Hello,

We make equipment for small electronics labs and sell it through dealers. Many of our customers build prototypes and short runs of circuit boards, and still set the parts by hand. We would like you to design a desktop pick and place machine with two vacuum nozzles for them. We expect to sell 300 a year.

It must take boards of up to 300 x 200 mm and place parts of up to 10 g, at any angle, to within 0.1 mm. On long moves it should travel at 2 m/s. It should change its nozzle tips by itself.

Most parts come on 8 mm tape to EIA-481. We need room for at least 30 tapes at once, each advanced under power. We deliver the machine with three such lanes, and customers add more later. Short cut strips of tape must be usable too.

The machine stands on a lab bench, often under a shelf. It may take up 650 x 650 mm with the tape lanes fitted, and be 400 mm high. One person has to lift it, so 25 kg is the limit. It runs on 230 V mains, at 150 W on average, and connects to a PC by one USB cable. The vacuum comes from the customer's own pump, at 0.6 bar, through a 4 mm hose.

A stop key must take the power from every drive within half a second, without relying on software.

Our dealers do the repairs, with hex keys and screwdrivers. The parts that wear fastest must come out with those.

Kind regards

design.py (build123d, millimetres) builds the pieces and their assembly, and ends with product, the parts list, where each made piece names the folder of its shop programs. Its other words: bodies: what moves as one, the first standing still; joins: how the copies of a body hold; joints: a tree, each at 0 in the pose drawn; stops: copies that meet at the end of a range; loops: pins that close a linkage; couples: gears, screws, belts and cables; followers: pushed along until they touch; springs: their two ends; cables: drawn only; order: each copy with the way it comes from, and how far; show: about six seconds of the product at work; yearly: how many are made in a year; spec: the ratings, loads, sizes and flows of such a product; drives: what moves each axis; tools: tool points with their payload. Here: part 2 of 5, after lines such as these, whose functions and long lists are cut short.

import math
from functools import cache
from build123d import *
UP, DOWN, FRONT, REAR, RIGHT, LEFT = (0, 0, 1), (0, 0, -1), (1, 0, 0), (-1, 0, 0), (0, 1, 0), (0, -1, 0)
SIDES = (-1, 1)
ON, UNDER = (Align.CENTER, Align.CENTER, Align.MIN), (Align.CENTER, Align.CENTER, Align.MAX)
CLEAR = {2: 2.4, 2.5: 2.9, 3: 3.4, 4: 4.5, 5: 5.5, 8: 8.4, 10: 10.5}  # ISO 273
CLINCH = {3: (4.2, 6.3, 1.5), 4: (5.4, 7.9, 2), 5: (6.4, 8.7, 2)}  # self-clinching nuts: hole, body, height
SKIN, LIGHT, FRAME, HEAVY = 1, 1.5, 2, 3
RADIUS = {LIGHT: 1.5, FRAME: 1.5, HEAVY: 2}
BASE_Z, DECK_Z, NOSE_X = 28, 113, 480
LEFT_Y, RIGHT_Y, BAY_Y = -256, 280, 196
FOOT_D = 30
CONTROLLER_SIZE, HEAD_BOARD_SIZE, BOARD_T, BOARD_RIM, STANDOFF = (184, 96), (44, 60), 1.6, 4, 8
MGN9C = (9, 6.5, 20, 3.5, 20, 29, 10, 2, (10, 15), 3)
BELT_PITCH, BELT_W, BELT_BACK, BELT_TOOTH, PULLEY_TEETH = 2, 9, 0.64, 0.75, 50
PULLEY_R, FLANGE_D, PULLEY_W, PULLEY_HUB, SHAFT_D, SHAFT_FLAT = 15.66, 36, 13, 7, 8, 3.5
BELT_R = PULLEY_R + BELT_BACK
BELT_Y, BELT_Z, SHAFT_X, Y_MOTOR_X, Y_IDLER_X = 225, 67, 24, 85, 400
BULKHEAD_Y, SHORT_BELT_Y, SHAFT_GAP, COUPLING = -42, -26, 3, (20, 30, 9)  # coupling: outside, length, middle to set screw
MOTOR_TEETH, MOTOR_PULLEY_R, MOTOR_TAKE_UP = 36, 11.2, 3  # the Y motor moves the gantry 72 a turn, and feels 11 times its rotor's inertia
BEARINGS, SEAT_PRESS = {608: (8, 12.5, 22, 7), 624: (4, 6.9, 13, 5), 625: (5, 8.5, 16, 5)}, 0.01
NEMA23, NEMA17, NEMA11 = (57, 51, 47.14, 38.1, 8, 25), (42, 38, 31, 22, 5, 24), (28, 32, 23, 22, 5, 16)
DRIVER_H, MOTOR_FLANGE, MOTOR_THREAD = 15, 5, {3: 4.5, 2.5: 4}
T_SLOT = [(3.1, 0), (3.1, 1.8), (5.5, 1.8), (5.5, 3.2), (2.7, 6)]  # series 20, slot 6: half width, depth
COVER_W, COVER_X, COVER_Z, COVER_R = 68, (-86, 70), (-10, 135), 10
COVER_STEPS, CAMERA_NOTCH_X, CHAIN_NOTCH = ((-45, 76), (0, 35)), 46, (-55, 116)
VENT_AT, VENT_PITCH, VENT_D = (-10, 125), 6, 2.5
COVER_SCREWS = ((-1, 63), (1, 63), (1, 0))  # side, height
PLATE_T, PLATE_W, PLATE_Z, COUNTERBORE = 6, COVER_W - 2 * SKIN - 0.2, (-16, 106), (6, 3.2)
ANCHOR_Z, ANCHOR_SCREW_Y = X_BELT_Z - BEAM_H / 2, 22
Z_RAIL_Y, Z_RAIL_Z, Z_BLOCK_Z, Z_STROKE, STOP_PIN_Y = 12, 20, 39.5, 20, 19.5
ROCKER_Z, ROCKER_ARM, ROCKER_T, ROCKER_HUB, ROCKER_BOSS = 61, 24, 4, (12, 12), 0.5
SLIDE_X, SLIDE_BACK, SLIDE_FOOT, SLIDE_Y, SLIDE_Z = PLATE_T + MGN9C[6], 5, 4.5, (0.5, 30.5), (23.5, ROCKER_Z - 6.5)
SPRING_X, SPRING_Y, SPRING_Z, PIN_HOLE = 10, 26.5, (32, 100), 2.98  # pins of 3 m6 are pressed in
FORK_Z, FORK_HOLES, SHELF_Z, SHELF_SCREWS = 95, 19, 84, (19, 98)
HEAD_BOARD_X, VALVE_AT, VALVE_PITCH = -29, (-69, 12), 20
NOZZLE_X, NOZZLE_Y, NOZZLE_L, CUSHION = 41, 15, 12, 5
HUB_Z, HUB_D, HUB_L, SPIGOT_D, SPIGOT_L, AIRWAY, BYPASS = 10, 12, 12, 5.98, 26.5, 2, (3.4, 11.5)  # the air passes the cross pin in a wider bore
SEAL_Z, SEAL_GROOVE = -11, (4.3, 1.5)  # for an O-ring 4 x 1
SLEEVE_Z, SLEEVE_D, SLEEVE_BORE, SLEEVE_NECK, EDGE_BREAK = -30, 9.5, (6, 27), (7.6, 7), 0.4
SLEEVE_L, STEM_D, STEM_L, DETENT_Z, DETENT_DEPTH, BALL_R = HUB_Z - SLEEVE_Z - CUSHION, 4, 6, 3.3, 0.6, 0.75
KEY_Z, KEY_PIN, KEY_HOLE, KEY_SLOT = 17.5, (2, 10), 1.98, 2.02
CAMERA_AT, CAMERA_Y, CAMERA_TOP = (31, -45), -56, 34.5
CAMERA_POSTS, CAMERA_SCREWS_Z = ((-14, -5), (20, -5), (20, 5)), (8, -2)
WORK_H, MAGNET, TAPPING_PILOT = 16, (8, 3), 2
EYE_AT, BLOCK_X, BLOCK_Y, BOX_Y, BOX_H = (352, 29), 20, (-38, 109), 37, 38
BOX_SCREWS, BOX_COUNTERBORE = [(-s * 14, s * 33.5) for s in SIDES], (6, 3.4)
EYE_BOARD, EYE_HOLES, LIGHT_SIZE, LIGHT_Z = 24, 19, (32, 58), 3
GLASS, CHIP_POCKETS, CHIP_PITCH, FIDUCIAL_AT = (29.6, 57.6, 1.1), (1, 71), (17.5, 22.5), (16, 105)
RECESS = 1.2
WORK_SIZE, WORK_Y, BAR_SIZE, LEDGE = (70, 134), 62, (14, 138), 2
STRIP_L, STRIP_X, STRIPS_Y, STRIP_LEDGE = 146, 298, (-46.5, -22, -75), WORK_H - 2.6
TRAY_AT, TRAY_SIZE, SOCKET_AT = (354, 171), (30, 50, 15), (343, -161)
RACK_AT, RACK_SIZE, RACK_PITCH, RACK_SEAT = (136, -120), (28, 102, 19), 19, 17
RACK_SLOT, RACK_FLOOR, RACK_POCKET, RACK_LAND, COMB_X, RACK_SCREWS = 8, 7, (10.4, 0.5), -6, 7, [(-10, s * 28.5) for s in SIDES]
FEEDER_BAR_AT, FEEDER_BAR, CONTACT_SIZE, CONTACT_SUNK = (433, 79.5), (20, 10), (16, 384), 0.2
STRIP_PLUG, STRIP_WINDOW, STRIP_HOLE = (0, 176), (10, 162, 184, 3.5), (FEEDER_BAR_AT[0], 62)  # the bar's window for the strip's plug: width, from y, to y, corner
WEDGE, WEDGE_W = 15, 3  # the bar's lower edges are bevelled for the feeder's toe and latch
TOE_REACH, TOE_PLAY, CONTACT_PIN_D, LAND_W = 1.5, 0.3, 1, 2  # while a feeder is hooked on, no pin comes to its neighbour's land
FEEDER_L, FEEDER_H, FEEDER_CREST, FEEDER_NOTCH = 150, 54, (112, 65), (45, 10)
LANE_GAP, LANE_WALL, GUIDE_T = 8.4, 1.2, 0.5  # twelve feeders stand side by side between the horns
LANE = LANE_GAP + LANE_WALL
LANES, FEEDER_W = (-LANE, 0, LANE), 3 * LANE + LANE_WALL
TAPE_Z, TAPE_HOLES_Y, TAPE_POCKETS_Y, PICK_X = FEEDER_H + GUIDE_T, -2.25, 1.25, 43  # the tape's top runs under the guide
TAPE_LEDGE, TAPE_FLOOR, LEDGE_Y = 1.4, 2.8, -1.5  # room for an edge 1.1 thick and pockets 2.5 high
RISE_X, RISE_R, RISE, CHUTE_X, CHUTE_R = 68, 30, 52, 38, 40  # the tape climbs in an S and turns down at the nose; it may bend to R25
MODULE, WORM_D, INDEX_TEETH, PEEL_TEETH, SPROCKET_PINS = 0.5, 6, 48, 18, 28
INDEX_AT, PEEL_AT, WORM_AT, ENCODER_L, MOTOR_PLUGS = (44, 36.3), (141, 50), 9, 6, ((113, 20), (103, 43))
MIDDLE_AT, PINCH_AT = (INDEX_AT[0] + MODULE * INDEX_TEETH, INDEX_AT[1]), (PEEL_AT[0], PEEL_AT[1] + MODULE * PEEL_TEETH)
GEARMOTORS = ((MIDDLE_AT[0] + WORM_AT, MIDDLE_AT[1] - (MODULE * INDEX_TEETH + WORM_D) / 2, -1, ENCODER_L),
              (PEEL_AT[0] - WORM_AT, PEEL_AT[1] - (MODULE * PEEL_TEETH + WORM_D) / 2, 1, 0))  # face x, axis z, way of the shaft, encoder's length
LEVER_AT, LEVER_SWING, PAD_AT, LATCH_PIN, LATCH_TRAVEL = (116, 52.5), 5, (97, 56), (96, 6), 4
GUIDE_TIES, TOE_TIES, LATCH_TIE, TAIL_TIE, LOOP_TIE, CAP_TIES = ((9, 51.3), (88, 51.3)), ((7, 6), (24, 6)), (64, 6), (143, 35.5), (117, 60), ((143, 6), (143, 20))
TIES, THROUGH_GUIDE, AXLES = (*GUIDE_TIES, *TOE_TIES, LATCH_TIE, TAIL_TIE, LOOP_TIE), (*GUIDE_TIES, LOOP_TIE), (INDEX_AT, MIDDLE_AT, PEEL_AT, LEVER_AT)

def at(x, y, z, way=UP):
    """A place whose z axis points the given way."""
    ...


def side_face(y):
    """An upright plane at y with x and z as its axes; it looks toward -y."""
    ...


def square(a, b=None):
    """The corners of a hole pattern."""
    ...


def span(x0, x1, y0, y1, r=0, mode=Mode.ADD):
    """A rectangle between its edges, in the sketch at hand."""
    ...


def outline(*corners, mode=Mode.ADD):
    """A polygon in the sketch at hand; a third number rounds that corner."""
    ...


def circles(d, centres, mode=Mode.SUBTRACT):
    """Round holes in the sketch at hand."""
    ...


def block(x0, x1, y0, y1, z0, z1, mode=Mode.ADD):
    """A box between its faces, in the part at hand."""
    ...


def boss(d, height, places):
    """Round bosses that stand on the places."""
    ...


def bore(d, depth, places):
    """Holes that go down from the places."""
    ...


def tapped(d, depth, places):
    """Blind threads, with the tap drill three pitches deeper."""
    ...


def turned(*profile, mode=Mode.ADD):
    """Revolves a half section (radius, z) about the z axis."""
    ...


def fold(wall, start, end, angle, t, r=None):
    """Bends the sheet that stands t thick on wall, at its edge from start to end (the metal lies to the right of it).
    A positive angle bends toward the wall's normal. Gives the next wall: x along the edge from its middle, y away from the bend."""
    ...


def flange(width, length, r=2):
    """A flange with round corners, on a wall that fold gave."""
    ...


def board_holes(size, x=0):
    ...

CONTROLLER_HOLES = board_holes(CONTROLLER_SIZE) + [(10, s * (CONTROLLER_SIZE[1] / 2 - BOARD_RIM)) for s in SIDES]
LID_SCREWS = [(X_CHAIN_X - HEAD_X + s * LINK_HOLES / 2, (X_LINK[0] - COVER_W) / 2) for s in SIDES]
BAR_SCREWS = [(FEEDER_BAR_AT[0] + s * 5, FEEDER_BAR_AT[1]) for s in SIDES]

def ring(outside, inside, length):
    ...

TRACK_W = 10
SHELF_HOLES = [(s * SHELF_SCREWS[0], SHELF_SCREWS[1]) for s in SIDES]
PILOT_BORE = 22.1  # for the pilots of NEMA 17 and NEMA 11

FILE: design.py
def slide(side):
    """An angle on the Z block: the roller presses on its top, and the nozzle motor (NEMA 11) stands on its foot"""
    (y0, y1), (low, high), front = sorted(side * y for y in SLIDE_Y), SLIDE_Z, SLIDE_X + SLIDE_BACK
    toe, sole = NOZZLE_X + NEMA11[0] / 2 + 1, low + SLIDE_FOOT
    with BuildPart() as angle:
        with BuildSketch(side_face(y1)):
            outline((SLIDE_X, low), (toe, low), (toe, sole), (front, sole), (front, high), (SLIDE_X, high))
        extrude(amount=y1 - y0)
        bore(PILOT_BORE, SLIDE_FOOT, [(NOZZLE_X, side * NOZZLE_Y, sole)])
        bore(CLEAR[2.5], SLIDE_FOOT, [(NOZZLE_X + x, side * NOZZLE_Y + y, sole) for x, y in square(NEMA11[2])])
        bore(CLEAR[3], SLIDE_BACK, [at(front, side * Z_RAIL_Y + y, Z_BLOCK_Z + z, FRONT) for z, y in square(*MGN9C[8])])
        bore(PIN_HOLE, SLIDE_BACK, [at(front, side * SPRING_Y, SPRING_Z[0], FRONT)])
    return angle.part


def make_left_slide():
    return slide(-1)


def make_right_slide():
    return slide(1)


ROCKER_SET_Z, ROLLER_SEAT = 8.5, 6.5


def make_rocker():
    """On the Z motor's shaft. A roller at each end presses one slide down; the vane cuts the optical fork when both are up"""
    tip = ROCKER_ARM + 5
    with BuildPart() as rocker:
        with BuildSketch():
            outline((-tip, -4.5, 4), (0, -7.5, 20), (tip, -4.5, 4), (tip, 4.5, 4), (3, 7, 3.5), (3, 20), (-3, 20), (-3, 7, 3.5), (-tip, 4.5, 4))
        extrude(amount=ROCKER_T)
        boss(*ROCKER_HUB, [(0, 0, 0)])
        boss(ROLLER_SEAT, ROCKER_BOSS, [(s * ROCKER_ARM, 0, ROCKER_T) for s in SIDES])
        bore(NEMA17[4], ROCKER_HUB[1], [(0, 0, ROCKER_HUB[1])])
        bore(4, ROCKER_T + ROCKER_BOSS, [(s * ROCKER_ARM, 0, ROCKER_T + ROCKER_BOSS) for s in SIDES])
        bore(3, ROCKER_HUB[0] / 2, [at(0, ROCKER_HUB[0] / 2, ROCKER_SET_Z, RIGHT)])
    return rocker.part


HUB_SEAT, HUB_SET_Z = SLIDE_Z[0] + SLIDE_FOOT - NEMA11[5] - HUB_Z, 8
KEY_MIDDLE = SLEEVE_Z + KEY_Z + CUSHION / 2 - HUB_Z
HUB_PROFILE = [(SPIGOT_D / 2 - 0.3, -SPIGOT_L), (SPIGOT_D / 2, 0.3 - SPIGOT_L), (SPIGOT_D / 2, 0),
               (HUB_D / 2 - EDGE_BREAK, 0), (HUB_D / 2, EDGE_BREAK), (HUB_D / 2, HUB_L - EDGE_BREAK), (HUB_D / 2 - EDGE_BREAK, HUB_L)]


def make_holder_hub():
    """Fixed on the hollow motor shaft. The sleeve is guided over 21 on its spigot; the cross pin rests in the end of the slot and turns it without play."""
    r, root, (low, high) = HUB_D / 2, SEAL_GROOVE[0] / 2, (SEAL_Z + s * SEAL_GROOVE[1] / 2 for s in SIDES)
    with BuildPart() as hub:
        turned((0, -SPIGOT_L), *HUB_PROFILE, (0, HUB_L))
        turned((root, low), (r, low), (r, high), (root, high), mode=Mode.SUBTRACT)
        bore(NEMA11[4], HUB_L - HUB_SEAT, [(0, 0, HUB_L)])
        bore(AIRWAY, HUB_L + SPIGOT_L, [(0, 0, HUB_L)])
        bore(*BYPASS, [at(0, 0, -SPIGOT_L, DOWN)])
        with BuildSketch(Plane.YZ):
            with Locations((0, KEY_MIDDLE)):
                SlotCenterToCenter(CUSHION, KEY_SLOT, 90)
        extrude(amount=r, both=True, mode=Mode.SUBTRACT)
        bore(3, r, [at(r, 0, HUB_SET_Z, FRONT)])
    return hub.part


SLEEVE_PROFILE = [(SLEEVE_NECK[0] / 2, SLEEVE_L), (SLEEVE_NECK[0] / 2, SLEEVE_L - SLEEVE_NECK[1]), (SLEEVE_D / 2, SLEEVE_L - SLEEVE_NECK[1]), (SLEEVE_D / 2, EDGE_BREAK),
                  (SLEEVE_D / 2 - EDGE_BREAK, 0)]


def make_holder_sleeve():
    """Takes the nozzle's stem below and the hub's spigot above. The plunger's ball bears on the upper flank of the stem's groove, and draws the collar tight."""
    with BuildPart() as sleeve:
        turned((0, SLEEVE_L), *SLEEVE_PROFILE, (0, 0))
        bore(STEM_D, SLEEVE_L, [(0, 0, SLEEVE_L)])
        bore(*SLEEVE_BORE, [(0, 0, SLEEVE_L)])
        ends = sleeve.edges().filter_by(GeomType.CIRCLE).group_by(Axis.Z)
        chamfer([ends[k].sort_by(SortBy.RADIUS)[0] for k in (0, -1)], EDGE_BREAK)
        bore(2.5, SLEEVE_D / 2, [at(SLEEVE_D / 2, 0, DETENT_Z, FRONT)])
        bore(KEY_HOLE, SLEEVE_D, [at(SLEEVE_D / 2, 0, KEY_Z, FRONT)])
    return sleeve.part


LIFT_SPRING, CUSHION_SPRING = (5, SPRING_Z[1] - SPRING_Z[0] - 3, 0.6), (9.2, CUSHION + SLEEVE_NECK[1], 0.7)  # outside, fitted length, wire


def coil(outside, length, wire):
    return ring(outside, outside - 2 * wire, length)


def make_lift_spring():
    """Hooked on a pin at each end; with 4.7 to 9.1 N it pulls the slide, which weighs 1.8 N, up against the roller."""
    return coil(*LIFT_SPRING)


def make_cushion_spring():
    """3.4 to 6.8 N; the vacuum draws the sleeve up with 1.7 N."""
    return coil(*CUSHION_SPRING)


VALVE_SCREWS = [(VALVE_AT[0], VALVE_AT[1] + s * VALVE_PITCH / 2) for s in SIDES]


def make_head_shelf():
    """Behind the head plate; it carries the head board and the valves"""
    base, edge, half = Plane.XY.offset(SHELF_Z), -LIGHT - RADIUS[LIGHT], 30.5
    with BuildPart() as shelf:
        with BuildSketch(base):
            outline((COVER_X[0] + 2, -half, 3), (edge, -half), (edge, half), (COVER_X[0] + 2, half, 3))
            circles(CLINCH[3][0], board_holes(HEAD_BOARD_SIZE, HEAD_BOARD_X))
            circles(CLEAR[3], VALVE_SCREWS)
        extrude(amount=LIGHT)
        with BuildSketch(fold(base, (edge, half), (edge, -half), 90, LIGHT)):
            flange(2 * half, 17)
        extrude(amount=LIGHT)
        bore(CLEAR[3], LIGHT, [at(0, y, z, FRONT) for y, z in SHELF_HOLES])
    return shelf.part


def make_head_cover():
    """One sheet wrapped round the front. Its sides step up over the beam; the left one is cut away for the camera bracket and the chain."""
    (rear, front), low, top = COVER_X, COVER_Z[0], COVER_Z[1] - SKIN
    base, half = Plane.YZ.offset(front - SKIN), COVER_W / 2 - SKIN - COVER_R
    (x1, z1), (x2, z2) = COVER_STEPS
    vents = [(VENT_AT[0] - VENT_PITCH * (k + row % 2 / 2), VENT_AT[1] - VENT_PITCH * row) for row in range(5) for k in range(8)]
    with BuildPart() as cover:
        with BuildSketch(base):
            span(-half, half, low, top)
            with Locations((0, 33)), GridLocations(14, 0, 2, 1):
                SlotOverall(35, 3, 90, mode=Mode.SUBTRACT)  # a window for each nozzle
        extrude(amount=SKIN)
        for s in SIDES:
            start = fold(base, *[(s * half, z) for z in (top, low)[::s]], -90, SKIN, COVER_R).origin.X
            notch = x2 if s > 0 else CAMERA_NOTCH_X
            corner = [(rear, top)] if s > 0 else [(CHAIN_NOTCH[0], top), (*CHAIN_NOTCH, 1), (rear, CHAIN_NOTCH[1])]
            with BuildSketch(side_face(s * COVER_W / 2 + (s < 0) * SKIN)):
                outline((start, low), (start, top), *corner, (rear, z1, 4), (x1, z1, 4), (x1, z2, 4), (notch, z2, 2), (notch, low, 2))
                if s > 0:
                    span(x2 - 4, x2 + 1, ANCHOR_Z - 11, z2, 1, Mode.SUBTRACT)  # clears the belt anchor
                circles(VENT_D, [(x, z) for x, z in vents if s > 0 or x > CHAIN_NOTCH[0] + 2 or z < CHAIN_NOTCH[1] - 2])
                circles(CLEAR[3], [(PLATE_T / 2, z) for side, z in COVER_SCREWS if side == s])
                circles(3.2, [(x1 + 8, z2 + 11)])
            extrude(amount=SKIN)
    return cover.part


def make_head_lid():
    """Welded on the cover and dressed; the valves breathe through its two slots."""
    (rear, front), half = COVER_X, COVER_W / 2
    with BuildPart() as lid:
        with BuildSketch(Plane.XY.offset(COVER_Z[1] - SKIN)):
            outline((rear, -half), (front, -half, COVER_R + SKIN), (front, half, COVER_R + SKIN), (rear, half))
            circles(CLEAR[3], LID_SCREWS)
            with Locations(*[(rear, y) for x, y in VALVE_SCREWS]):
                SlotOverall(2 * (VALVE_AT[0] + 10 - rear), 12, mode=Mode.SUBTRACT)
            circles(VENT_D, [(-54 + VENT_PITCH * row, VENT_PITCH * (k - 4 + row % 2 / 2)) for row in range(3) for k in range(9 - row % 2)])
        extrude(amount=SKIN)
    return lid.part


def make_camera_bracket():
    """A hood over the downward camera, screwed to the head plate's left edge."""
    base, zone = Plane.XY.offset(CAMERA_TOP - FRAME), FRAME + RADIUS[FRAME]
    x0, x1, arm, outer, inner = 0.2, 58, 14, CAMERA_Y + zone, -PLATE_W / 2 - zone
    with BuildPart() as bracket:
        with BuildSketch(base):
            outline((x0, outer), (x1, outer), (x1, inner, 2), (x0, inner))
            with Locations(CAMERA_AT):
                circles(CLEAR[2], CAMERA_POSTS)
        extrude(amount=FRAME)
        half = (x1 - x0) / 2
        with BuildSketch(fold(base, (x1, outer), (x0, outer), -90, FRAME)):
            outline((-half, 0), (half, 0), (half, 16, 2), (0, 16, 4), (-half, 4, 1))
        extrude(amount=FRAME)
        with BuildSketch(fold(base, (x0, inner), (arm, inner), -90, FRAME)):
            upper, lower = (CAMERA_TOP - zone - z for z in CAMERA_SCREWS_Z)
            flange(arm - x0, lower)
            span((x0 - arm) / 2 - 2, (arm - x0) / 2, upper - 4.5, lower + 5, 2)
        extrude(amount=FRAME)
        bore(CLEAR[3], FRAME, [at(PLATE_T / 2, -PLATE_W / 2, z, RIGHT) for z in CAMERA_SCREWS_Z])
    return bracket.part


# ---------------------------------------------------------------- boards

def board(size, holes, d=3.2):
    with BuildPart() as laminate:
        with BuildSketch():
            Rectangle(*size)
            if holes:
                circles(d, holes)
        extrude(amount=BOARD_T)
    return laminate.part


# Where the plugs stand on the boards
CONTROLLER_PLUGS = {"supply": (84, -31), "Y power": (84, 11), "X power": (84, 30), "X signal": (26, 42), "Z": (-6, 42), "R1": (-26, 42), "R2": (-46, 42),
                    "head": (-68, 42), "X home": (-84, 30), "keys": (-81, 20), "feeders": (-82, 9), "USB": (-83, -12), "Y home": (-83, -28), "Y signal": (-68, -42),
                    "light": (-2, -42), "tray": (22, -42)}
HEAD_PLUGS = {"R1 in": (-18, -13), "R2 in": (-18, 0), "Z in": (-18, 13), "R1": (-11, -13), "R2": (-11, 0), "Z": (-11, 13), "head": (-4, -14), "valves": (-4, 17),
              "fork": (18, 6), "lamp": (18, -14)}
LIGHT_PLUG = (0, 0)


def make_controller():
    return board(CONTROLLER_SIZE, CONTROLLER_HOLES)


def make_head_board():
    return board(HEAD_BOARD_SIZE, board_holes(HEAD_BOARD_SIZE))


def make_contact_strip():
    """Four gold tracks: 24 V, ground and the RS-485 pair."""
    return board(CONTACT_SIZE, [])


EYES, LIGHT_SCREWS, LENS_HOLE = [(0, s * NOZZLE_Y) for s in SIDES], [(s * 11, 0) for s in SIDES], 14


def make_light_board():
    """A ring of LEDs round each upward camera."""
    with BuildPart() as light:
        add(board(LIGHT_SIZE, LIGHT_SCREWS, 2.7))
        bore(LENS_HOLE, BOARD_T, [(x, y, BOARD_T) for x, y in EYES])
    return light.part


# ---------------------------------------------------------------- bed fittings

def make_camera_block():
    """Two windows under a glass for the upward cameras, six chip pockets, a fiducial, and a ledge with a corner stop for the work's front edge."""
    dimples = [FIDUCIAL_AT, *[(CHIP_POCKETS[0], CHIP_POCKETS[1] + s * CHIP_PITCH[1] / 2) for s in SIDES]]
    with BuildPart() as body:
        with BuildSketch():
            span(-BLOCK_X, BLOCK_X, *BLOCK_Y, 2)
        extrude(amount=WORK_H)
        block(-BLOCK_X, LEDGE - BLOCK_X, BLOCK_Y[0], BLOCK_Y[1] - 4, WORK_H - BOARD_T, WORK_H, Mode.SUBTRACT)
        with BuildSketch():
            RectangleRounded(LIGHT_SIZE[0] + 1.5, LIGHT_SIZE[1] + 1.5, 1)
            circles(6, LIGHT_SCREWS)
        extrude(amount=WORK_H - 4, mode=Mode.SUBTRACT)
        bore(7, LIGHT_Z + BOARD_T, [at(x, y, 0, DOWN) for x, y in LIGHT_SCREWS])
        bore(TAPPING_PILOT, 12, [at(x, y, 0, DOWN) for x, y in LIGHT_SCREWS])
        with BuildSketch(Plane.XY.offset(WORK_H)):
            RectangleRounded(GLASS[0] + 0.4, GLASS[1] + 0.4, 3)
            with Locations(CHIP_POCKETS), GridLocations(*CHIP_PITCH, 2, 3):
                RectangleRounded(CHIP_PITCH[0] - 2, CHIP_PITCH[1] - 2, 1)
            circles(7, dimples)
        extrude(amount=-RECESS, mode=Mode.SUBTRACT)
        bore(4, RECESS, [(x, y, WORK_H) for x, y in dimples])
        bore(24, 4, [(x, y, WORK_H) for x, y in EYES])
        bore(CLEAR[3], WORK_H, [(x, y, WORK_H) for x, y in BOX_SCREWS])
        bore(*BOX_COUNTERBORE, [(x, y, WORK_H) for x, y in BOX_SCREWS])
    return body.part


EYE_SCREWS = [(s * EYE_HOLES / 2, y + s * EYE_HOLES / 2) for x, y in EYES for s in SIDES]
EYE_Z = 8 - BOX_H


def make_camera_box():
    """Hangs under the deck and carries the upward cameras."""
    with BuildPart() as box:
        with BuildSketch():
            RectangleRounded(2 * BLOCK_X, 2 * BOX_Y, 2)
        extrude(amount=-BOX_H)
        with BuildSketch():
            RectangleRounded(2 * BLOCK_X - 4, 2 * BOX_Y - 4, 1)
            with Locations(*BOX_SCREWS):
                RectangleRounded(8, 8, 2, mode=Mode.SUBTRACT)
        extrude(amount=2 - BOX_H, mode=Mode.SUBTRACT)
        boss(5, BOX_H + EYE_Z, [(x, y, -BOX_H) for x, y in EYE_SCREWS])
        bore(TAPPING_PILOT, 6.5, [(x, y, EYE_Z) for x, y in EYE_SCREWS])
        bore(2.6, 10, [(x, y, 0) for x, y in BOX_SCREWS])
        block(-BLOCK_X, 2 - BLOCK_X, -20, 20, 2 - BOX_H, 0, Mode.SUBTRACT)  # the leads leave to the rear
    return box.part


BAR_MAGNETS, STRIP_MAGNETS = [(0, s * 50) for s in SIDES], [(s * 45, 0) for s in SIDES]


def magnet_pockets(centres):
    bore(MAGNET[0] + 0.2, MAGNET[1], [at(x, y, 0, DOWN) for x, y in centres])


def make_board_bar():
    """Slides up to the work's rear edge; magnets hold it to the deck."""
    with BuildPart() as bar:
        with BuildSketch():
            RectangleRounded(*BAR_SIZE, 1.5)
        extrude(amount=WORK_H)
        block(BAR_SIZE[0] / 2 - LEDGE, BAR_SIZE[0], -BAR_SIZE[1], BAR_SIZE[1], WORK_H - BOARD_T, WORK_H, Mode.SUBTRACT)
        magnet_pockets(BAR_MAGNETS)
    return bar.part


def strip_holder_for(tape):
    """Two channels for cut strips of tape (EIA-481). A strip is pressed in between thin walls, which lean in, spring apart by 0.1 to 0.4 each, and grip its edges on their ledges."""
    pitch, y, z, root = tape + 4, tape / 2 - 0.07, STRIP_LEDGE, MAGNET[1] + 1
    wall = [(y, root), (y, z - 1.2), (y - 0.5, z - 0.6), (y - 0.5, z), (y, z), (y - 0.25, z + 1.4), (y + 0.3, WORK_H), (y + 1.3, WORK_H), (y + 1.3, root)]
    with BuildPart() as holder:
        with BuildSketch(Plane.YZ):
            span(-pitch, pitch, 0, root)
            with GridLocations(pitch, 0, 2, 1):
                for s in SIDES:
                    outline(*[(s * u, v) for u, v in wall])
        extrude(amount=STRIP_L / 2, both=True)
        with GridLocations(7, pitch, 21, 2):
            Box(2.4, tape - 1.6, z - 4, align=ON)  # floor ribs
        magnet_pockets(STRIP_MAGNETS)
    return holder.part


def make_strip_holder():
    return strip_holder_for(8)


def make_wide_strip_holder():
    return strip_holder_for(12)


def make_reject_tray():
    depth, width, height = TRAY_SIZE
    with BuildPart() as tray:
        with BuildSketch():
            RectangleRounded(depth, width, 5)
        extrude(amount=height)
        with BuildSketch(Plane.XY.offset(height)):
            RectangleRounded(depth - 4, width - 4, 3)
        extrude(amount=MAGNET[1] + 1.4 - height, mode=Mode.SUBTRACT)
        boss(MAGNET[0] + 3, MAGNET[1] + 3, [(0, 0, 0)])
        bore(3, 1.5, [(0, 0, MAGNET[1] + 3)])
        magnet_pockets([(0, 0)])
    return tray.part


STATIONS = [(0, RACK_PITCH * k) for k in range(-2, 3)]


def station_slots(width):
    with Locations(*[(x + RACK_SIZE[0] / 2, y) for x, y in STATIONS]):
        SlotCenterToCenter(RACK_SIZE[0], width)


def make_nozzle_rack():
    """Five stations, open to the front. A parked nozzle's flange lies in a shallow seat, and its stem stays 1 under the raised tips.
    The rack is unscrewed for the largest board, 300 x 200."""
    (depth, width, height), rim = RACK_SIZE, RACK_SEAT + RACK_POCKET[1]
    with BuildPart() as rack:
        with BuildSketch():
            RectangleRounded(depth, width, 2)
            circles(CLEAR[3], RACK_SCREWS)
        extrude(amount=height)
        block(RACK_LAND, depth, -width, width, rim, height, Mode.SUBTRACT)
        bore(*RACK_POCKET, [(x, y, rim) for x, y in STATIONS])
        with BuildSketch(Plane.XY.offset(RACK_FLOOR)):
            station_slots(RACK_SLOT)
        extrude(amount=height, mode=Mode.SUBTRACT)
    return rack.part


def make_rack_comb():
    """Reaches over the parked nozzles' flanges, and strips a nozzle off its holder."""
    with BuildPart() as comb:
        with BuildSketch():
            span(-RACK_SIZE[0] / 2, COMB_X, -RACK_SIZE[1] / 2, RACK_SIZE[1] / 2, 3)
            circles(CLEAR[3], RACK_SCREWS)
        extrude(amount=LIGHT)
        with BuildSketch():
            station_slots(STEM_D + 2)
        extrude(amount=LIGHT, mode=Mode.SUBTRACT)
    return comb.part


BAR_THREAD = 8


def make_feeder_bar():
    """Spans the horns. Twelve feeders stand on its two edges, clear of the contact strip that is sunk between them and plugged from below."""
    w, h, groove, sunk = FEEDER_BAR[0] / 2, FEEDER_BAR[1] / 2, CONTACT_SIZE[0] / 2 + 0.1, BOARD_T + CONTACT_SUNK
    half = [(w - WEDGE_W, -h), (w, WEDGE_W * math.tan(math.radians(WEDGE)) - h), (w, h, 0.5), (groove, h), (groove, h - sunk)]
    with BuildPart() as bar:
        with BuildSketch(Plane.XZ):
            outline(*half, *[(-x, *rest) for x, *rest in reversed(half)])
        extrude(amount=BAY_Y, both=True)
        with BuildSketch():
            span(-STRIP_WINDOW[0] / 2, STRIP_WINDOW[0] / 2, *STRIP_WINDOW[1:])
        extrude(amount=h, both=True, mode=Mode.SUBTRACT)
        tapped(3, BAR_THREAD, [at(x - FEEDER_BAR_AT[0], s * BAY_Y, 0, (0, s, 0)) for x, z in BAR_SCREWS for s in SIDES])
    return bar.part


# ---------------------------------------------------------------- feeder

TIE_D, TIE_BORE, TIE_HOLE, AXLE_D, GEAR_BORE, PRINTED_BORE, AXLE_SEAT, SPIGOT, SPIGOT_PLAY = 3.9, 2.1, 3, 3.94, 4, 4.2, 2, 0.5, 0.06
WINDOW_RELIEF, GEARMOTOR, GEARBOX_L, CAN_WINDOW = 1.6, (24, 12, 10), 9, 9.5  # N20: length, height, width
NOTCH_X = (FEEDER_NOTCH[0] - FEEDER_BAR[0] / 2 - 0.6, FEEDER_NOTCH[0] + FEEDER_BAR[0] / 2 + TOE_REACH + TOE_PLAY)  # with room to hook the toe in
CONTACT_TRACKS = (-5.4, -1.8, 1.8, 5.4)
GEAR_W, PEEL_W, PINCH_W, PINCH_BORE, WEB_T = 3, LANE_GAP - 0.3, 5.4, 2.1, 2  # the pinch gear is as wide as the cover film
SPROCKET_T, SPROCKET_Y, SPROCKET_SEAT, SPROCKET_PRESS, SPROCKET_COLLAR = 0.8, -TAPE_HOLES_Y, 7, 0.03, 9
SPROCKET_R, WHEEL_HUB, LEAD_IN = SPROCKET_PINS * 4 / math.tau, (WEB_T + 0.2 - LANE_GAP / 2, PEEL_W / 2), 0.3
PICK_WINDOW, PEEL_X, PAD_WINDOW, TONGUE_W = (30, 62), 46.5, (86, 101), 4
LEAF_T, LEAF_W, LEAF_R, LEAF_CROWN, LEAF_LEGS = 0.3, 3.5, 1.5, (CHUTE_X, 49), ((17, 30), (16, 15))  # each leg's length and slope
PAD_X, LEVER_Z, LOOP_WIRE, LOOP_H, LOOP_W, LOOP_EYE, LOOP_R = (92, 100.5), 51, 0.5, 14, 7.2, (TIE_D - 0.2, 290), 1
PINCH_SPRING, LATCH_SPRING, CAP_X = (4, 8, 0.4), (6, 18.5, 0.8), 138  # outside, fitted length, wire


def motor_window(x, z, way, encoder):
    """The corners of a window: gearbox and encoder lie in its tall parts. Three motors lie flat to flat, and the low parts of the outer plates hold their round cans in."""
    tall, low, can = GEARMOTOR[1] / 2 + 0.05, CAN_WINDOW / 2, GEARMOTOR[0]
    tail = [(can - 0.1, low), (can - 0.1, tall), (can + encoder + 0.1, tall)] if encoder else [(can + 0.1, low)]
    half = [(0, tall), (GEARBOX_L + 0.1, tall), (GEARBOX_L + 0.1, low), *tail]
    return [(x - way * u, z + v) for u, v in half + [(u, -v) for u, v in reversed(half)]]


WINDOW_CORNERS = [corner for motor, jutting in zip(GEARMOTORS, ((2, 3, 8, 9), (2, 5))) for k, corner in enumerate(motor_window(*motor)) if k not in jutting]


def make_lane_plate():
    """The feeder's right wall. Spacers and axles stand in its holes, the gearmotors lie in its windows, and its notch sits on the feeder bar."""
    crest_x, crest_z = FEEDER_CREST
    with BuildPart() as plate:
        with BuildSketch():
            outline((0, 0, 4), (NOTCH_X[0], 0, 1), (NOTCH_X[0], FEEDER_NOTCH[1], 1), (NOTCH_X[1], FEEDER_NOTCH[1], 1), (NOTCH_X[1], 0, 1), (FEEDER_L, 0, 4),
                    (FEEDER_L, crest_z, 4), (crest_x, crest_z, 3), (crest_x, FEEDER_H, 1), (0, FEEDER_H))
            for motor in GEARMOTORS:
                outline(*motor_window(*motor), mode=Mode.SUBTRACT)
            circles(WINDOW_RELIEF, WINDOW_CORNERS)  # the router's corner reliefs
            circles(TIE_HOLE, TIES)
            circles(AXLE_SEAT, (*AXLES, LATCH_PIN))
            circles(TIE_BORE, CAP_TIES)
        extrude(amount=LANE_WALL)
    return plate.part


def make_feeder_board():
    """The left wall of each lane, with the lane's own circuit, motor sockets and two loading keys."""
    return make_lane_plate()

def make_contact_block():
    """Four sprung pins, which press on the contact strip."""
    with BuildPart() as contacts:
        block(-9, 9, -LANE_GAP / 2, 2, 1.5, 5)
        boss(CONTACT_PIN_D, 1.5, [(x, 0, 0) for x in CONTACT_TRACKS])
    return contacts.part


def make_tape_guide():
    """A stainless channel over the lanes. The cover film is slipped in beside a tongue and peeled back over its tip, one pocket before the pick."""
    base, half, length = Plane.XY.offset(TAPE_Z), FEEDER_W / 2 - GUIDE_T, FEEDER_CREST[0] - 1.5
    (crest_x, crest_z), skirt, (nose, tail) = FEEDER_CREST, FEEDER_H - 7, PICK_WINDOW
    pins, left, right, slit = TAPE_HOLES_Y - 0.9, TAPE_HOLES_Y + 0.9, TAPE_POCKETS_Y + TONGUE_W / 2 + 0.1, LANE_GAP / 2
    window = [(nose, pins, 0.5), (INDEX_AT[0] + 7, pins, 0.5), (INDEX_AT[0] + 7, left, 0.5), (PEEL_X, left, 0.5), (PEEL_X, right, 0.5), (tail - 3, right, 0.5), (tail - 3, pins, 0.5),
              (tail, pins, 0.5), (tail, slit, 0.5), (PEEL_X - 2, slit), (PEEL_X - 3, right), (nose, right)]
    with BuildPart() as guide:
        with BuildSketch(base):
            span(0, length, -half, half)
            for y in LANES:
                with Locations((0, y)):
                    outline(*window, mode=Mode.SUBTRACT)
                span(*PAD_WINDOW, y - 3.6, y + 3.6, 0.5, Mode.SUBTRACT)
            circles(1.5, [(4, y) for y in LANES])  # fiducials
        extrude(amount=GUIDE_T)
        for s in SIDES:
            fold(base, *[(x, s * half) for x in (0, length)[::s]], -90, GUIDE_T, GUIDE_T)
            with BuildSketch(side_face(s * FEEDER_W / 2)):
                outline((0, skirt, 1), (FEEDER_L, skirt, 1), (FEEDER_L, crest_z, 4), (crest_x, crest_z, 3), (crest_x, FEEDER_H), (0, FEEDER_H))
                circles(CLEAR[2], [*THROUGH_GUIDE, (GUIDE_TIES[1][0] + 6, GUIDE_TIES[1][1])])
            extrude(amount=-s * GUIDE_T)
        block(PEEL_X - 2, tail, LANE + right, FEEDER_W, FEEDER_H, crest_z, Mode.SUBTRACT)  # the right lane's slit runs through the bend beside it
    return guide.part


def under_tape(depth, mode=Mode.ADD):
    """All that lies deeper than this under the top of the tape's way, in the sketch at hand."""
    with BuildLine(mode=Mode.PRIVATE) as border:
        chute = JernArc((CHUTE_X, TAPE_Z - depth), (-1, 0), CHUTE_R - depth, 90)
        level = Line(chute @ 0, (RISE_X, TAPE_Z - depth))
        brow = JernArc(level @ 1, (1, 0), RISE_R - depth, -RISE)
        dip = JernArc(brow @ 1, brow % 1, RISE_R + depth, RISE)
        Polyline(dip @ 1, (FEEDER_L, (dip @ 1).Y), (FEEDER_L, 1), ((chute @ 1).X, 1), chute @ 1)
    make_face(border.edges(), mode=mode)


def on_wedge(side, reach):
    """A point of the feeder bar's bevel, so far in from its nose side (-1) or its tail side (1)."""
    return FEEDER_NOTCH[0] + side * (FEEDER_BAR[0] / 2 - reach), FEEDER_NOTCH[1] - FEEDER_BAR[1] + (WEDGE_W - reach) * math.tan(math.radians(WEDGE))


def leaf_foot(k):
    """Where the tape leaf stands, toward the nose (0) or the tail (1)."""
    length, slope = LEAF_LEGS[k][0], math.radians(LEAF_LEGS[k][1])
    return LEAF_CROWN[k] + SIDES[k] * (LEAF_R * math.sin(slope) + length * math.cos(slope)), TAPE_Z - LEAF_T - LEAF_R * (1 - math.cos(slope)) - length * math.sin(slope)


MOUTH_Z = TAPE_Z - 2 * RISE_R * (1 - math.cos(math.radians(RISE)))


def make_tape_bed():
    """The floor of a lane from the mouth to the chute, with a ledge for the tape's punched edge. Its toe wedges under the feeder bar"""
    half, (nose_foot, tail_foot), toe, heel = LANE_GAP / 2, map(leaf_foot, (0, 1)), on_wedge(-1, TOE_REACH), on_wedge(-1, -0.6)
    with BuildPart() as bed:
        with BuildSketch(side_face(half)):
            outline((0, 1), (6, 1), (6, 28), (21, 43.5), (RISE_X + 14, 43.5), (100, 27.8), (CAP_X, 26.6), (CAP_X + 2, 24), (FEEDER_L, 24), (FEEDER_L, TAPE_Z), (0, TAPE_Z))
            under_tape(TAPE_FLOOR, Mode.INTERSECT)
            outline((2, 1), (26, 1), (30, -3.5), (toe[0], -3.5, 1), toe, heel, (heel[0], 11, 1), (2, 11))
            circles(MODULE * (INDEX_TEETH + 2) + 0.6, AXLES[:2])
        extrude(amount=LANE_GAP)
        with BuildSketch(side_face(LEDGE_Y)):
            under_tape(TAPE_LEDGE)
            under_tape(TAPE_FLOOR + 0.5, Mode.SUBTRACT)
            span(-2, 3, 0, TAPE_Z, mode=Mode.SUBTRACT)
        extrude(amount=half + LEDGE_Y)
        with BuildSketch(side_face(LEDGE_Y)):  # room for the sprocket
            circles(2 * SPROCKET_R + 3.2, [INDEX_AT], Mode.ADD)
            span(INDEX_AT[0] - 12, INDEX_AT[0] + 12, INDEX_AT[1], TAPE_Z)
        extrude(amount=half + LEDGE_Y, mode=Mode.SUBTRACT)
        with BuildSketch(side_face(half)):  # a web beside the wheels sits on their axles
            outline((INDEX_AT[0] - 12, 50), (INDEX_AT[0] - 4, INDEX_AT[1] - 5, 3), (MIDDLE_AT[0] + 4, MIDDLE_AT[1] - 5, 3), (MIDDLE_AT[0] + 8, 50))
        extrude(amount=WEB_T)
        with BuildSketch(side_face(TAPE_POCKETS_Y + LEAF_W / 2 + 0.2)):  # the leaf's trough; its tail foot has room to slide
            outline((nose_foot[0] - 0.2, nose_foot[1]), (30, nose_foot[1]), (36, tail_foot[1]), (tail_foot[0] + 2, tail_foot[1]), (tail_foot[0] + 2, TAPE_Z), (nose_foot[0] - 0.2, TAPE_Z))
        extrude(amount=LEAF_W + 0.4, mode=Mode.SUBTRACT)
        with BuildSketch(side_face(half)):
            outline((CAP_X - 2, MOUTH_Z - 1), (FEEDER_L, 25.5), (FEEDER_L, MOUTH_Z - 1))  # the mouth is flared
            circles(PRINTED_BORE, AXLES[:2], Mode.ADD)
            circles(GEAR_BORE, TOE_TIES, Mode.ADD)  # a push fit, for these two take the wedge's force
        extrude(amount=LANE_GAP, mode=Mode.SUBTRACT)
    return bed.part


def make_tape_roof():
    """Leads the tape up from the mouth to the guide. It seats the pinch spring, stops the lever, and sheds the film over a spout at the tail."""
    stop = LEVER_Z - (LEVER_AT[0] - PAD_X[0]) * math.sin(math.radians(LEVER_SWING))
    post, spout = PEEL_AT[0] + 5.4, PEEL_AT[1] + 3
    with BuildPart() as roof:
        with BuildSketch(Plane.XZ):
            outline((RISE_X + 7, TAPE_Z), (PAD_X[0] - 0.8, TAPE_Z), (PAD_X[0] - 0.8, stop), (100, stop), (100, 37.5), (110, MOUTH_Z + 2), (CAP_X, MOUTH_Z + 2), (CAP_X + 2, 38.6),
                    (post, 38.6), (post, spout), (FEEDER_L + 5, spout, 1.5), (FEEDER_L + 5, spout - 4, 1), (FEEDER_L, spout - 5), (FEEDER_L, MOUTH_Z + 2), (TAIL_TIE[0] - 2, MOUTH_Z - 1),
                    (100, MOUTH_Z - 1), (RISE_X + 12, TAPE_Z - 4))
            under_tape(0, Mode.SUBTRACT)
            circles(PRINTED_BORE, [GUIDE_TIES[1], TAIL_TIE])
        extrude(amount=LANE_GAP / 2, both=True)
        bore(PINCH_SPRING[0] + 0.4, PINCH_SPRING[1], [(PAD_AT[0], 0, LEVER_Z)])
        block(CAP_X, FEEDER_L, -LANE_GAP / 2, -1.8, TAIL_TIE[1], spout - 5, Mode.SUBTRACT)  # room for the loading keys
    return roof.part


def make_tape_chute():
    """Turns the spent tape down in front of the apron; its nib lies in the pick window."""
    nose = PICK_WINDOW[0]
    with BuildPart() as chute:
        with BuildSketch(Plane.XZ):
            outline((0.3, 34), (4, 32), (nose - 8, 50), (nose, TAPE_Z), (0.3, TAPE_Z, 1))
            under_tape(0, Mode.SUBTRACT)
            circles(PRINTED_BORE, [GUIDE_TIES[0]])
        extrude(amount=LANE_GAP / 2, both=True)
        with BuildSketch(side_face(TAPE_POCKETS_Y + TONGUE_W / 2)):
            outline((nose - 8, 50), (CHUTE_X, 50), (CHUTE_X + 1, TAPE_Z), (CHUTE_X + 2, TAPE_Z + 0.5), (CHUTE_X + 2, TAPE_Z + 1), (nose + 0.1, TAPE_Z + 1), (nose + 0.1, TAPE_Z), (nose - 8, TAPE_Z))
            under_tape(0, Mode.SUBTRACT)
        extrude(amount=TONGUE_W)
    return chute.part


def make_tape_leaf():
    """Backs the tape at the pick and holds it up against the guide: 3.3 N under paper 0.6 thick, 5.4 N under pockets 2.5 high"""
    base, half = Plane.XY.offset(TAPE_Z - LEAF_T), LEAF_W / 2
    with BuildPart() as leaf:
        with BuildSketch(base):
            span(*LEAF_CROWN, -half, half)
        extrude(amount=LEAF_T)
        for s, x, (length, slope) in zip(SIDES, LEAF_CROWN, LEAF_LEGS):
            with BuildSketch(fold(base, (x, s * half), (x, -s * half), -slope, LEAF_T, LEAF_R)):
                flange(LEAF_W, length, 0.5)
            extrude(amount=LEAF_T)
    return leaf.part


def make_pinch_lever():
    """Holds the pinch gear on the film with 2 N, so that the nip slips once the film is taut. A press on its pad opens the nip."""
    (x, z), top = LEVER_AT, TAPE_Z - 0.6
    with BuildPart() as lever:
        with BuildSketch(Plane.XZ):
            outline((PAD_X[1], LEVER_Z), (x + 12, LEVER_Z, 4), (PINCH_AT[0] + 1, PINCH_AT[1] - 1.8), (PINCH_AT[0] - 1, PINCH_AT[1] + 1.8), (x + 9, top, 4), (PAD_X[1], top))
            circles(6.4, [LEVER_AT], Mode.ADD)
            circles(4.8, [PINCH_AT], Mode.ADD)
            circles(PRINTED_BORE, [LEVER_AT])
            circles(PINCH_BORE, [PINCH_AT])
        extrude(amount=LANE_GAP / 2 - 0.2, both=True)
        block(x + 12, FEEDER_L, -PINCH_W / 2 - 0.15, PINCH_W / 2 + 0.15, LEVER_Z, FEEDER_CREST[1], Mode.SUBTRACT)
        with BuildSketch(Plane.XY.offset(LEVER_Z)):
            outline((PAD_X[0], -2, 1), (PAD_X[1], -3.3), (PAD_X[1], 3.3), (PAD_X[0], 2, 1))
            circles(1.6, [(PAD_AT[0], 0)])  # a screw's shank centres the spring
        extrude(amount=PAD_AT[1] - LEVER_Z)
    return lever.part


def make_pinch_spring():
    return coil(*PINCH_SPRING)


def make_film_loop():
    """Keeps the cover film in its lane; its two eyes grip the spacer over which the film runs."""
    r, y = (LOOP_EYE[0] + LOOP_WIRE) / 2, LOOP_W / 2
    with BuildPart() as loop:
        with BuildLine() as bail:
            FilletPolyline((r, -y, 0), (r, -y, LOOP_H), (r, y, LOOP_H), (r, y, 0), radius=LOOP_R)
        with BuildSketch():
            circles(LOOP_WIRE, [(r, -y)], Mode.ADD)
        sweep(path=bail.line)
        with BuildSketch():
            circles(LOOP_WIRE, [(r, -y), (r, y)], Mode.ADD)
        revolve(axis=Axis.Y, revolution_arc=LOOP_EYE[1])
    return loop.part


def pillar_profile(d, hole):
    """The outside of a spacer or axle, from the top: a spigot at each end stands in a plate's hole."""
    r, shoulder = (hole - SPIGOT_PLAY) / 2, LANE_GAP / 2
    end = [(r - 0.1, shoulder + SPIGOT), (r, shoulder + SPIGOT - 0.1), (r, shoulder), (d / 2 - 0.15, shoulder), (d / 2, shoulder - 0.15)]
    return [*end, *[(r, -z) for r, z in reversed(end)]]


def pillar(d, hole, inside=0):
    with BuildPart() as turning:
        turned((inside / 2, LANE_GAP / 2 + SPIGOT), *pillar_profile(d, hole), (inside / 2, -LANE_GAP / 2 - SPIGOT))
    return turning.part


def make_lane_spacer():
    return pillar(TIE_D, TIE_HOLE, TIE_BORE)


def make_lane_nut():
    """The third lane's spacer, tapped M2: a screw from each side draws the plates together on it."""
    return pillar(TIE_D, TIE_HOLE, 2)


def make_lane_axle():
    return pillar(AXLE_D, AXLE_SEAT)


def make_feeder_latch():
    """A bolt in the middle lane. Its spring drives it under the bar's bevel, which draws the feeder down on the bar and the toes in, without play;
    a finger on its tab pulls it back. Each slot bears on the side that the wedge loads."""
    tip, root, end, z, width, take_up = on_wedge(1, 1.8), on_wedge(1, -1.5), CAP_X - LATCH_SPRING[1], LATCH_TIE[1], TIE_D + 0.3, 1
    with BuildPart() as latch:
        with BuildSketch(Plane.XZ):
            outline(tip, root, (root[0], z + 5.5, 1), (72, z + 5.5), (78, z + 4), (end, z + 4), (end, z - 4), (90, z - 4, 2), (88, -6, 1), (84, -6, 1), (84, z - 4, 2), (72, z - 4), (62, -3.5, 3),
                    (tip[0], -3.5, 1))
            for (x, _), d, s in ((LATCH_TIE, TIE_D, -1), (LATCH_PIN, AXLE_D, 1)):
                with Locations((x - (LATCH_TRAVEL - take_up) / 2, z + s * (width - d) / 2)):
                    SlotOverall(d + LATCH_TRAVEL + take_up + 0.2, width, mode=Mode.SUBTRACT)
        extrude(amount=LANE_GAP / 2 - 0.2, both=True)
        boss(4, 3, [at(end, 0, z, FRONT)])
    return latch.part


def make_latch_spring():
    """14 N on the wedge, 24 N with the latch pulled back."""
    return coil(*LATCH_SPRING)


def make_feeder_cap():
    """The grip on the feeder's end; a tongue reaches into each lane, and the middle one seats the latch's spring."""
    with BuildPart() as cap:
        with BuildSketch(Plane.XZ):
            outline((FEEDER_L + 0.3, -2), (FEEDER_L + 4, -2, 3), (FEEDER_L + 4, 24, 1), (FEEDER_L + 0.3, 24))
        extrude(amount=FEEDER_W / 2, both=True)
        with BuildSketch(*[side_face(y + LANE_GAP / 2) for y in LANES]):
            outline((CAP_X, -2, 2), (FEEDER_L + 1, -2), (FEEDER_L + 1, 24), (CAP_X, 24, 2))
            circles(1.6, CAP_TIES)
        extrude(amount=LANE_GAP)
        boss(4, 3, [at(CAP_X, 0, LATCH_TIE[1], REAR)])
    return cap.part


BACKLASH = 0.08


def gear_outline(teeth):
    """Involute teeth at 20 degrees, one of them on +x."""
    pitch_r = MODULE * teeth / 2
    base_r = pitch_r * math.cos(math.radians(20))

    def involute(r):
        angle = math.acos(min(base_r / r, 1))
        return math.tan(angle) - angle

    flank = [(r, (math.pi * MODULE / 2 - BACKLASH) / (2 * pitch_r) + involute(pitch_r) - involute(r)) for r in (pitch_r + MODULE * k for k in (-1.25, -0.5, 0.2, 1))]
    tooth = [(r, -a) for r, a in flank] + flank[::-1]
    outline(*[(r * math.cos(a + k * math.tau / teeth), r * math.sin(a + k * math.tau / teeth)) for k in range(teeth) for r, a in tooth])


def make_index_wheel():
    """Two in a lane: the worm turns the first, and the sprocket is pressed on the second"""
    low, high = WHEEL_HUB
    with BuildPart() as wheel:
        with BuildSketch():
            gear_outline(INDEX_TEETH)
        extrude(amount=GEAR_W / 2, both=True)
        boss(SPROCKET_COLLAR, SPROCKET_Y - SPROCKET_T / 2, [(0, 0, 0)])
        boss(SPROCKET_SEAT + SPROCKET_PRESS, high - low, [(0, 0, low)])
        bore(GEAR_BORE, high - low, [(0, 0, high)])
        chamfer(wheel.edges().group_by(Axis.Z)[-1], LEAD_IN)
    return wheel.part


def make_sprocket():
    """Pins at the tape's pitch of 4, for holes of 1.5"""
    with BuildPart() as sprocket:
        with BuildSketch():
            Circle(SPROCKET_R - 0.8)
            with PolarLocations(SPROCKET_R, SPROCKET_PINS):
                outline((-1, -0.6), (0.4, -0.6), (1.2, -0.3), (1.2, 0.3), (0.4, 0.6), (-1, 0.6))
            circles(SPROCKET_SEAT, [(0, 0)])
        extrude(amount=SPROCKET_T)
    return sprocket.part


def film_gear(width, d):
    with BuildPart() as gear:
        with BuildSketch():
            gear_outline(PEEL_TEETH)
            circles(d, [(0, 0)])
        extrude(amount=width / 2, both=True)
        chamfer(gear.edges().filter_by(GeomType.CIRCLE).sort_by(Axis.Z)[-1], LEAD_IN)
    return gear.part


def make_peel_gear():
    """Draws the cover film between its teeth and the pinch gear's, a little further than each step of the tape."""
    return film_gear(PEEL_W, GEAR_BORE)


def make_pinch_gear():
    return film_gear(PINCH_W, PINCH_BORE)


def make_gearmotor(encoder=False):
    """N20; the shaft points to +z, and the flats look along y."""
    with BuildPart() as case:
        Box(*GEARMOTOR[1:], GEARBOX_L, align=UNDER)
        with BuildSketch(Plane.XY.offset(-GEARBOX_L)):
            Circle(GEARMOTOR[1] / 2)
            Rectangle(*GEARMOTOR[1:], mode=Mode.INTERSECT)
        extrude(amount=GEARBOX_L - GEARMOTOR[0])
        for s in SIDES:
            for z in (-4, -8):
                block(-4, 4, s * 3, s * GEARMOTOR[2], z, z + 3, Mode.SUBTRACT)  # open gearbox
        if encoder:
            block(-GEARMOTOR[1] / 2, GEARMOTOR[1] / 2, -4, 4, -GEARMOTOR[0] - ENCODER_L, -GEARMOTOR[0])
        bore(3.06, 8, [(0, 0, 0)])
    return case.part


def make_worm():
    """The gearmotor's output shaft with its worm: one start, right-handed, with the thread on +x in its middle."""
    lead, root, tip = math.pi * MODULE, WORM_D / 2 - 1.25 * MODULE, WORM_D / 2 + 0.9 * MODULE
    start = WORM_AT - 2 * lead
    with BuildPart() as worm:
        turned((0, -7.8), (1.5, -7.8), (1.5, WORM_AT - 4.5), (root, WORM_AT - 4.5), (root, WORM_AT + 4.5), (0, WORM_AT + 4.5))
        with BuildLine() as path:
            Helix(lead, lead, root, center=(0, 0, start))
        with BuildSketch(Plane.XZ):
            outline((root - 0.2, start - 0.64), (tip, start - 0.18), (tip, start + 0.18), (root - 0.2, start + 0.64))
        thread = sweep(path=path.line, is_frenet=True, mode=Mode.PRIVATE)
        with Locations(*[(0, 0, k * lead) for k in range(4)]):
            add(thread)
    return worm.part


# ---------------------------------------------------------------- standard parts

CAP_HEAD = {2: (3.8, 1.5), 2.5: (4.5, 2), 3: (5.5, 2.5), 4: (7, 3), 5: (8.5, 4)}  # ISO 4762: head, key
BUTTON_HEAD = {3: (5.7, 1.65, 2), 4: (7.6, 2.2, 2.5)}  # ISO 7380: head, height, key
PAN_HEAD = {2: (4, 1.6), 2.2: (4, 1.6), 2.9: (5.6, 2.4), 3: (5.6, 2.4), 4: (8, 3.1)}  # ISO 7045 and 7049: head, height


def hex_socket(key, top, depth):
    extrude(Face(Wire.make_polygon([Vector(key / math.sqrt(3), 0, top).rotate(Axis.Z, 60 * k) for k in range(6)])), depth, DOWN, mode=Mode.SUBTRACT)


def cross_recess(across, top, depth):
    for u, v in ((across / 2, across / 8), (across / 8, across / 2)):
        block(-u, u, -v, v, top - depth, top, Mode.SUBTRACT)


def shank(d, length):
    return [(0, -length), (0.38 * d, -length), (d / 2, 0.12 * d - length), (d / 2, 0)]


@cache
def cap_screw(d, length):
    head, key = CAP_HEAD[d]
    with BuildPart() as screw:
        turned(*shank(d, length), (head / 2, 0), (head / 2, 0.9 * d), (0.45 * head, d), (0, d))
        hex_socket(key, d, 0.55 * d)
    return screw.part


@cache
def button_screw(d, length):
    head, height, key = BUTTON_HEAD[d]
    with BuildPart() as screw:
        turned(*shank(d, length), (head / 2, 0), (head / 2, height), (0, height))
        fillet(screw.edges().sort_by(Axis.Z)[-1], 0.85 * height)
        hex_socket(key, height, 0.6 * height)
    return screw.part


@cache
def pan_screw(d, length):
    head, height = PAN_HEAD[d]
    with BuildPart() as screw:
        turned(*shank(d, length), (head / 2, 0), (head / 2, height), (0, height))
        fillet(screw.edges().sort_by(Axis.Z)[-1], height / 2)
        cross_recess(head / 2, height, 0.6 * height)
    return screw.part


@cache
def wafer_screw(length):
    with BuildPart() as screw:
        turned(*shank(2, length), (2.5, 0), (2.5, 0.3), (2.2, 0.5), (0, 0.5))
        cross_recess(1.8, 0.5, 0.45)
    return screw.part


@cache
def set_screw(d, length):
    with BuildPart() as screw:
        turned(*shank(d, length), (0, 0))
        hex_socket(d / 2, 0, d / 2)
    return screw.part


@cache
def nut(d, flats, height):
    with BuildPart() as hexagon:
        with BuildSketch():
            RegularPolygon(flats / 2, 6, major_radius=False)
            Circle(d / 2, mode=Mode.SUBTRACT)
        extrude(amount=height)
    return hexagon.part


@cache
def clinch_nut(d):
    hole, body, height = CLINCH[d]
    with BuildPart() as clinch:
        turned((d / 2, -0.9), (hole / 2, -0.9), (hole / 2, 0), (body / 2, 0), (body / 2, height), (d / 2, height))
    return clinch.part


@cache
def slot_nut(d):
    """For slot 6; z = 0 is the section's face, and the slot runs along y. A sprung ball presses on the slot's floor, so that it stays where it is put."""
    half = [(2.9, -0.8), (2.9, -1.8), (5, -1.8), (5, -3.2), (3.2, -5)]
    with BuildPart() as slider:
        with BuildSketch(Plane.XZ):
            outline(*half, *[(-x, z) for x, z in reversed(half)])
        extrude(amount=4.5, both=True)
        bore(d, 5, [(0, 0, 0)])
        with Locations((0, 3.25, 1.15 - T_SLOT[-1][1])):
            Sphere(1.15)
    return slider.part


@cache
def inner_ring(number):
    d, land, outside, width = BEARINGS[number]
    return ring(land, d, width)


@cache
def outer_ring(number):
    """With its shields."""
    d, land, outside, width = BEARINGS[number]
    r, lip = outside / 2, outside / 2 - 1.2
    with BuildPart() as race:
        turned((land / 2 + 0.05, 0.3), (lip, 0.3), (lip, 0), (r - 0.3, 0), (r, 0.3), (r, width - 0.3), (r - 0.3, width), (lip, width), (lip, width - 0.3), (land / 2 + 0.05, width - 0.3))
    return race.part


@cache
def pin(d, length):
    with BuildPart() as dowel:
        Cylinder(d / 2, length, align=ON)
        chamfer(dowel.edges().filter_by(GeomType.CIRCLE), min(d / 10, 0.4))
    return dowel.part


@cache
def stud(length):
    """M4, self-clinching; its head lies flush in the sheet."""
    with BuildPart() as bolt:
        Cylinder(2, length, align=ON)
        chamfer(bolt.edges().sort_by(Axis.Z)[-1], 0.4)
    return bolt.part


def make_spring_pin():
    """DIN 1469, 3 x 12: the spring's hook lies in its neck."""
    with BuildPart() as anchor:
        add(pin(3, 12))
        turned((1, SPRING_X - 0.5), (2, SPRING_X - 0.5), (2, SPRING_X + 0.5), (1, SPRING_X + 0.5), mode=Mode.SUBTRACT)
    return anchor.part


def make_foot():
    with BuildPart() as foot:
        turned((2.25, 0), (FOOT_D / 2 + 1, 0), (FOOT_D / 2 - 2, -BASE_Z), (6, -BASE_Z), (6, -7), (2.25, -7))
        fillet(foot.edges().group_by(Axis.Z)[0].sort_by(SortBy.LENGTH)[-1], 2)
    return foot.part


def rail_section(kind, play=0):
    w, h = kind[0] / 2 + play, kind[1]
    half = [(w, 0), (w, h - 3.6), (w - 0.9, h - 2.8), (w - 0.9, h - 2.2), (w, h - 1.4), (w, h - 0.4 + play), (w - 0.4, h + play)]
    return [*half, *[(-y, z) for y, z in reversed(half)]]


@cache
def rail(kind, length, holes):
    height, pitch, sunk = kind[1:4]
    with BuildPart() as guide:
        with BuildSketch(Plane.YZ):
            outline(*rail_section(kind))
        extrude(amount=length / 2, both=True)
        with Locations((0, 0, height)), GridLocations(pitch, 0, holes, 1):
            CounterBoreHole(1.75, 3, sunk)
    return guide.part


@cache
def guide_block(kind):
    width, length, height, gap, holes, depth = kind[4:]
    with BuildPart() as carriage:
        block(-length / 2 + 6, length / 2 - 6, -width / 2, width / 2, gap, height)
        block(-length / 2, length / 2, 0.3 - width / 2, width / 2 - 0.3, gap, height - 0.4)  # end caps and wipers
        with BuildSketch(Plane.YZ):
            outline(*rail_section(kind, 0.03))
        extrude(amount=length, both=True, mode=Mode.SUBTRACT)
        tapped(3, depth, [(x, y, height) for x, y in square(*holes)])
    return carriage.part


@cache
def make_pulley(teeth=PULLEY_TEETH, r=PULLEY_R):
    """The hub lies toward -z, and its set screw toward +x."""
    with BuildPart() as pulley:
        with BuildSketch():
            Circle(r)
            with PolarLocations(r - 0.15, teeth):
                Circle(0.6, mode=Mode.SUBTRACT)
        extrude(amount=TRACK_W / 2, both=True)
        boss(FLANGE_D - 2 * (PULLEY_R - r), (PULLEY_W - TRACK_W) / 2, [(0, 0, TRACK_W / 2), (0, 0, -PULLEY_W / 2)])
        boss(18, PULLEY_HUB, [at(0, 0, -PULLEY_W / 2, DOWN)])
        bore(SHAFT_D, PULLEY_W + PULLEY_HUB, [(0, 0, PULLEY_W / 2)])
        bore(4, 9, [at(9, 0, -(PULLEY_W + PULLEY_HUB) / 2, FRONT)])
    return pulley.part


def make_coupling():
    """Its set screws lie toward +x."""
    outside, length, pitch = COUPLING
    with BuildPart() as coupling:
        add(Pos(0, 0, -length / 2) * ring(outside, SHAFT_D, length))
        bore(4, outside / 2, [at(outside / 2, 0, s * pitch, FRONT) for s in SIDES])
    return coupling.part


@cache
def belt(centres):
    """From a pulley at the origin to one at x = centres, without the teeth that lie in the pulleys.
    The long belts are cut lengths whose ends meet in the clamp; each is drawn as a loop that stands still"""
    tooth = ((-0.65, 0), (-0.3, BELT_TOOTH), (0.3, BELT_TOOTH), (0.65, 0))
    run = [(0, PULLEY_R), *[(x + u, PULLEY_R - v) for x in range(6, int(centres) - 5, BELT_PITCH) for u, v in tooth], (centres, PULLEY_R)]
    with BuildPart() as band:
        with BuildSketch():
            with Locations((centres / 2, 0)):
                SlotCenterToCenter(centres, 2 * BELT_R)
            with BuildLine():
                Polyline(run)
                Polyline([(x, -y) for x, y in run])
                CenterArc((0, 0), PULLEY_R, 90, 180)
                CenterArc((centres, 0), PULLEY_R, -90, 180)
            make_face(mode=Mode.SUBTRACT)
        extrude(amount=BELT_W)
    return band.part


def make_motor_belt():
    """Round the cross shaft's pulley at the origin and the motor's; its teeth are left off"""
    centres = Y_MOTOR_X - SHAFT_X
    lean = math.asin((PULLEY_R - MOTOR_PULLEY_R) / centres)
    with BuildPart() as band:
        with BuildSketch():
            for back, mode in ((BELT_BACK, Mode.ADD), (0, Mode.SUBTRACT)):
                wheels = ((0, PULLEY_R + back), (centres, MOTOR_PULLEY_R + back))
                run = [(x + r * math.sin(lean), r * math.cos(lean)) for x, r in wheels]
                outline(*run, *[(x, -y) for x, y in reversed(run)], mode=mode)
                for x, r in wheels:
                    circles(2 * r, [(x, 0)], mode)
        extrude(amount=BELT_W)
    return band.part


def make_main_motor(kind=NEMA23, hole=CLEAR[4]):
    """NEMA 23, closed loop, with encoder and finned driver on its back. The shaft points to +z."""
    face, length, bolts, pilot, d, reach = kind
    back = length + DRIVER_H
    with BuildPart() as case:
        with BuildSketch():
            RectangleRounded(face, face, 5)
        extrude(amount=-back)
        with BuildSketch(Plane.XY.offset(-MOTOR_FLANGE)):
            with Locations(*square(face)):
                RectangleRounded(20, 20, 4.5)
        extrude(amount=-back, mode=Mode.SUBTRACT)
        with BuildSketch(*[Plane.XY.offset(-z) for z in (11, length - 11, length)]):  # seams of the end bells
            Rectangle(face + 2, face + 2)
            Rectangle(face - 1, face - 1, mode=Mode.SUBTRACT)
        extrude(amount=0.6, mode=Mode.SUBTRACT)
        with BuildSketch(Plane.XY.offset(-back)):
            with GridLocations(4, 0, 8, 1):
                Rectangle(2, 34)
        extrude(amount=3, mode=Mode.SUBTRACT)
        for s in SIDES:
            block(-13, 13, s * 19, s * face, -back, 6 - back, Mode.SUBTRACT)  # sockets of the terminal plugs
        boss(pilot, 1.6, [(0, 0, 0)])
        boss(3, 0.8, [at(-23, 6 * (k - 1.5), -back, DOWN) for k in range(4)])  # the driver's setting keys
        boss(4.4, 1, [at(x, y, -back, DOWN) for x, y in square(31.5, 49)])  # and its screws
        bore(2, 0.8, [at(x, y, -back - 1, DOWN) for x, y in square(31.5, 49)])
        bore(hole, MOTOR_FLANGE, [(x, y, 0) for x, y in square(bolts)])
        bore(d + 0.1, length, [(0, 0, 1.6)])
    return case.part


def make_motor_terminal():
    with BuildPart() as plug:
        block(-12.5, 12.5, 19, 29, -9, 0)
        bore(2.6, 2, [at(3.8 * (k - 2.5), 23, -9, DOWN) for k in range(6)])
        with Locations((0, 29, -4.5)), GridLocations(3.8, 0, 6, 1):
            Box(2.6, 3, 3, mode=Mode.SUBTRACT)
    return plug.part
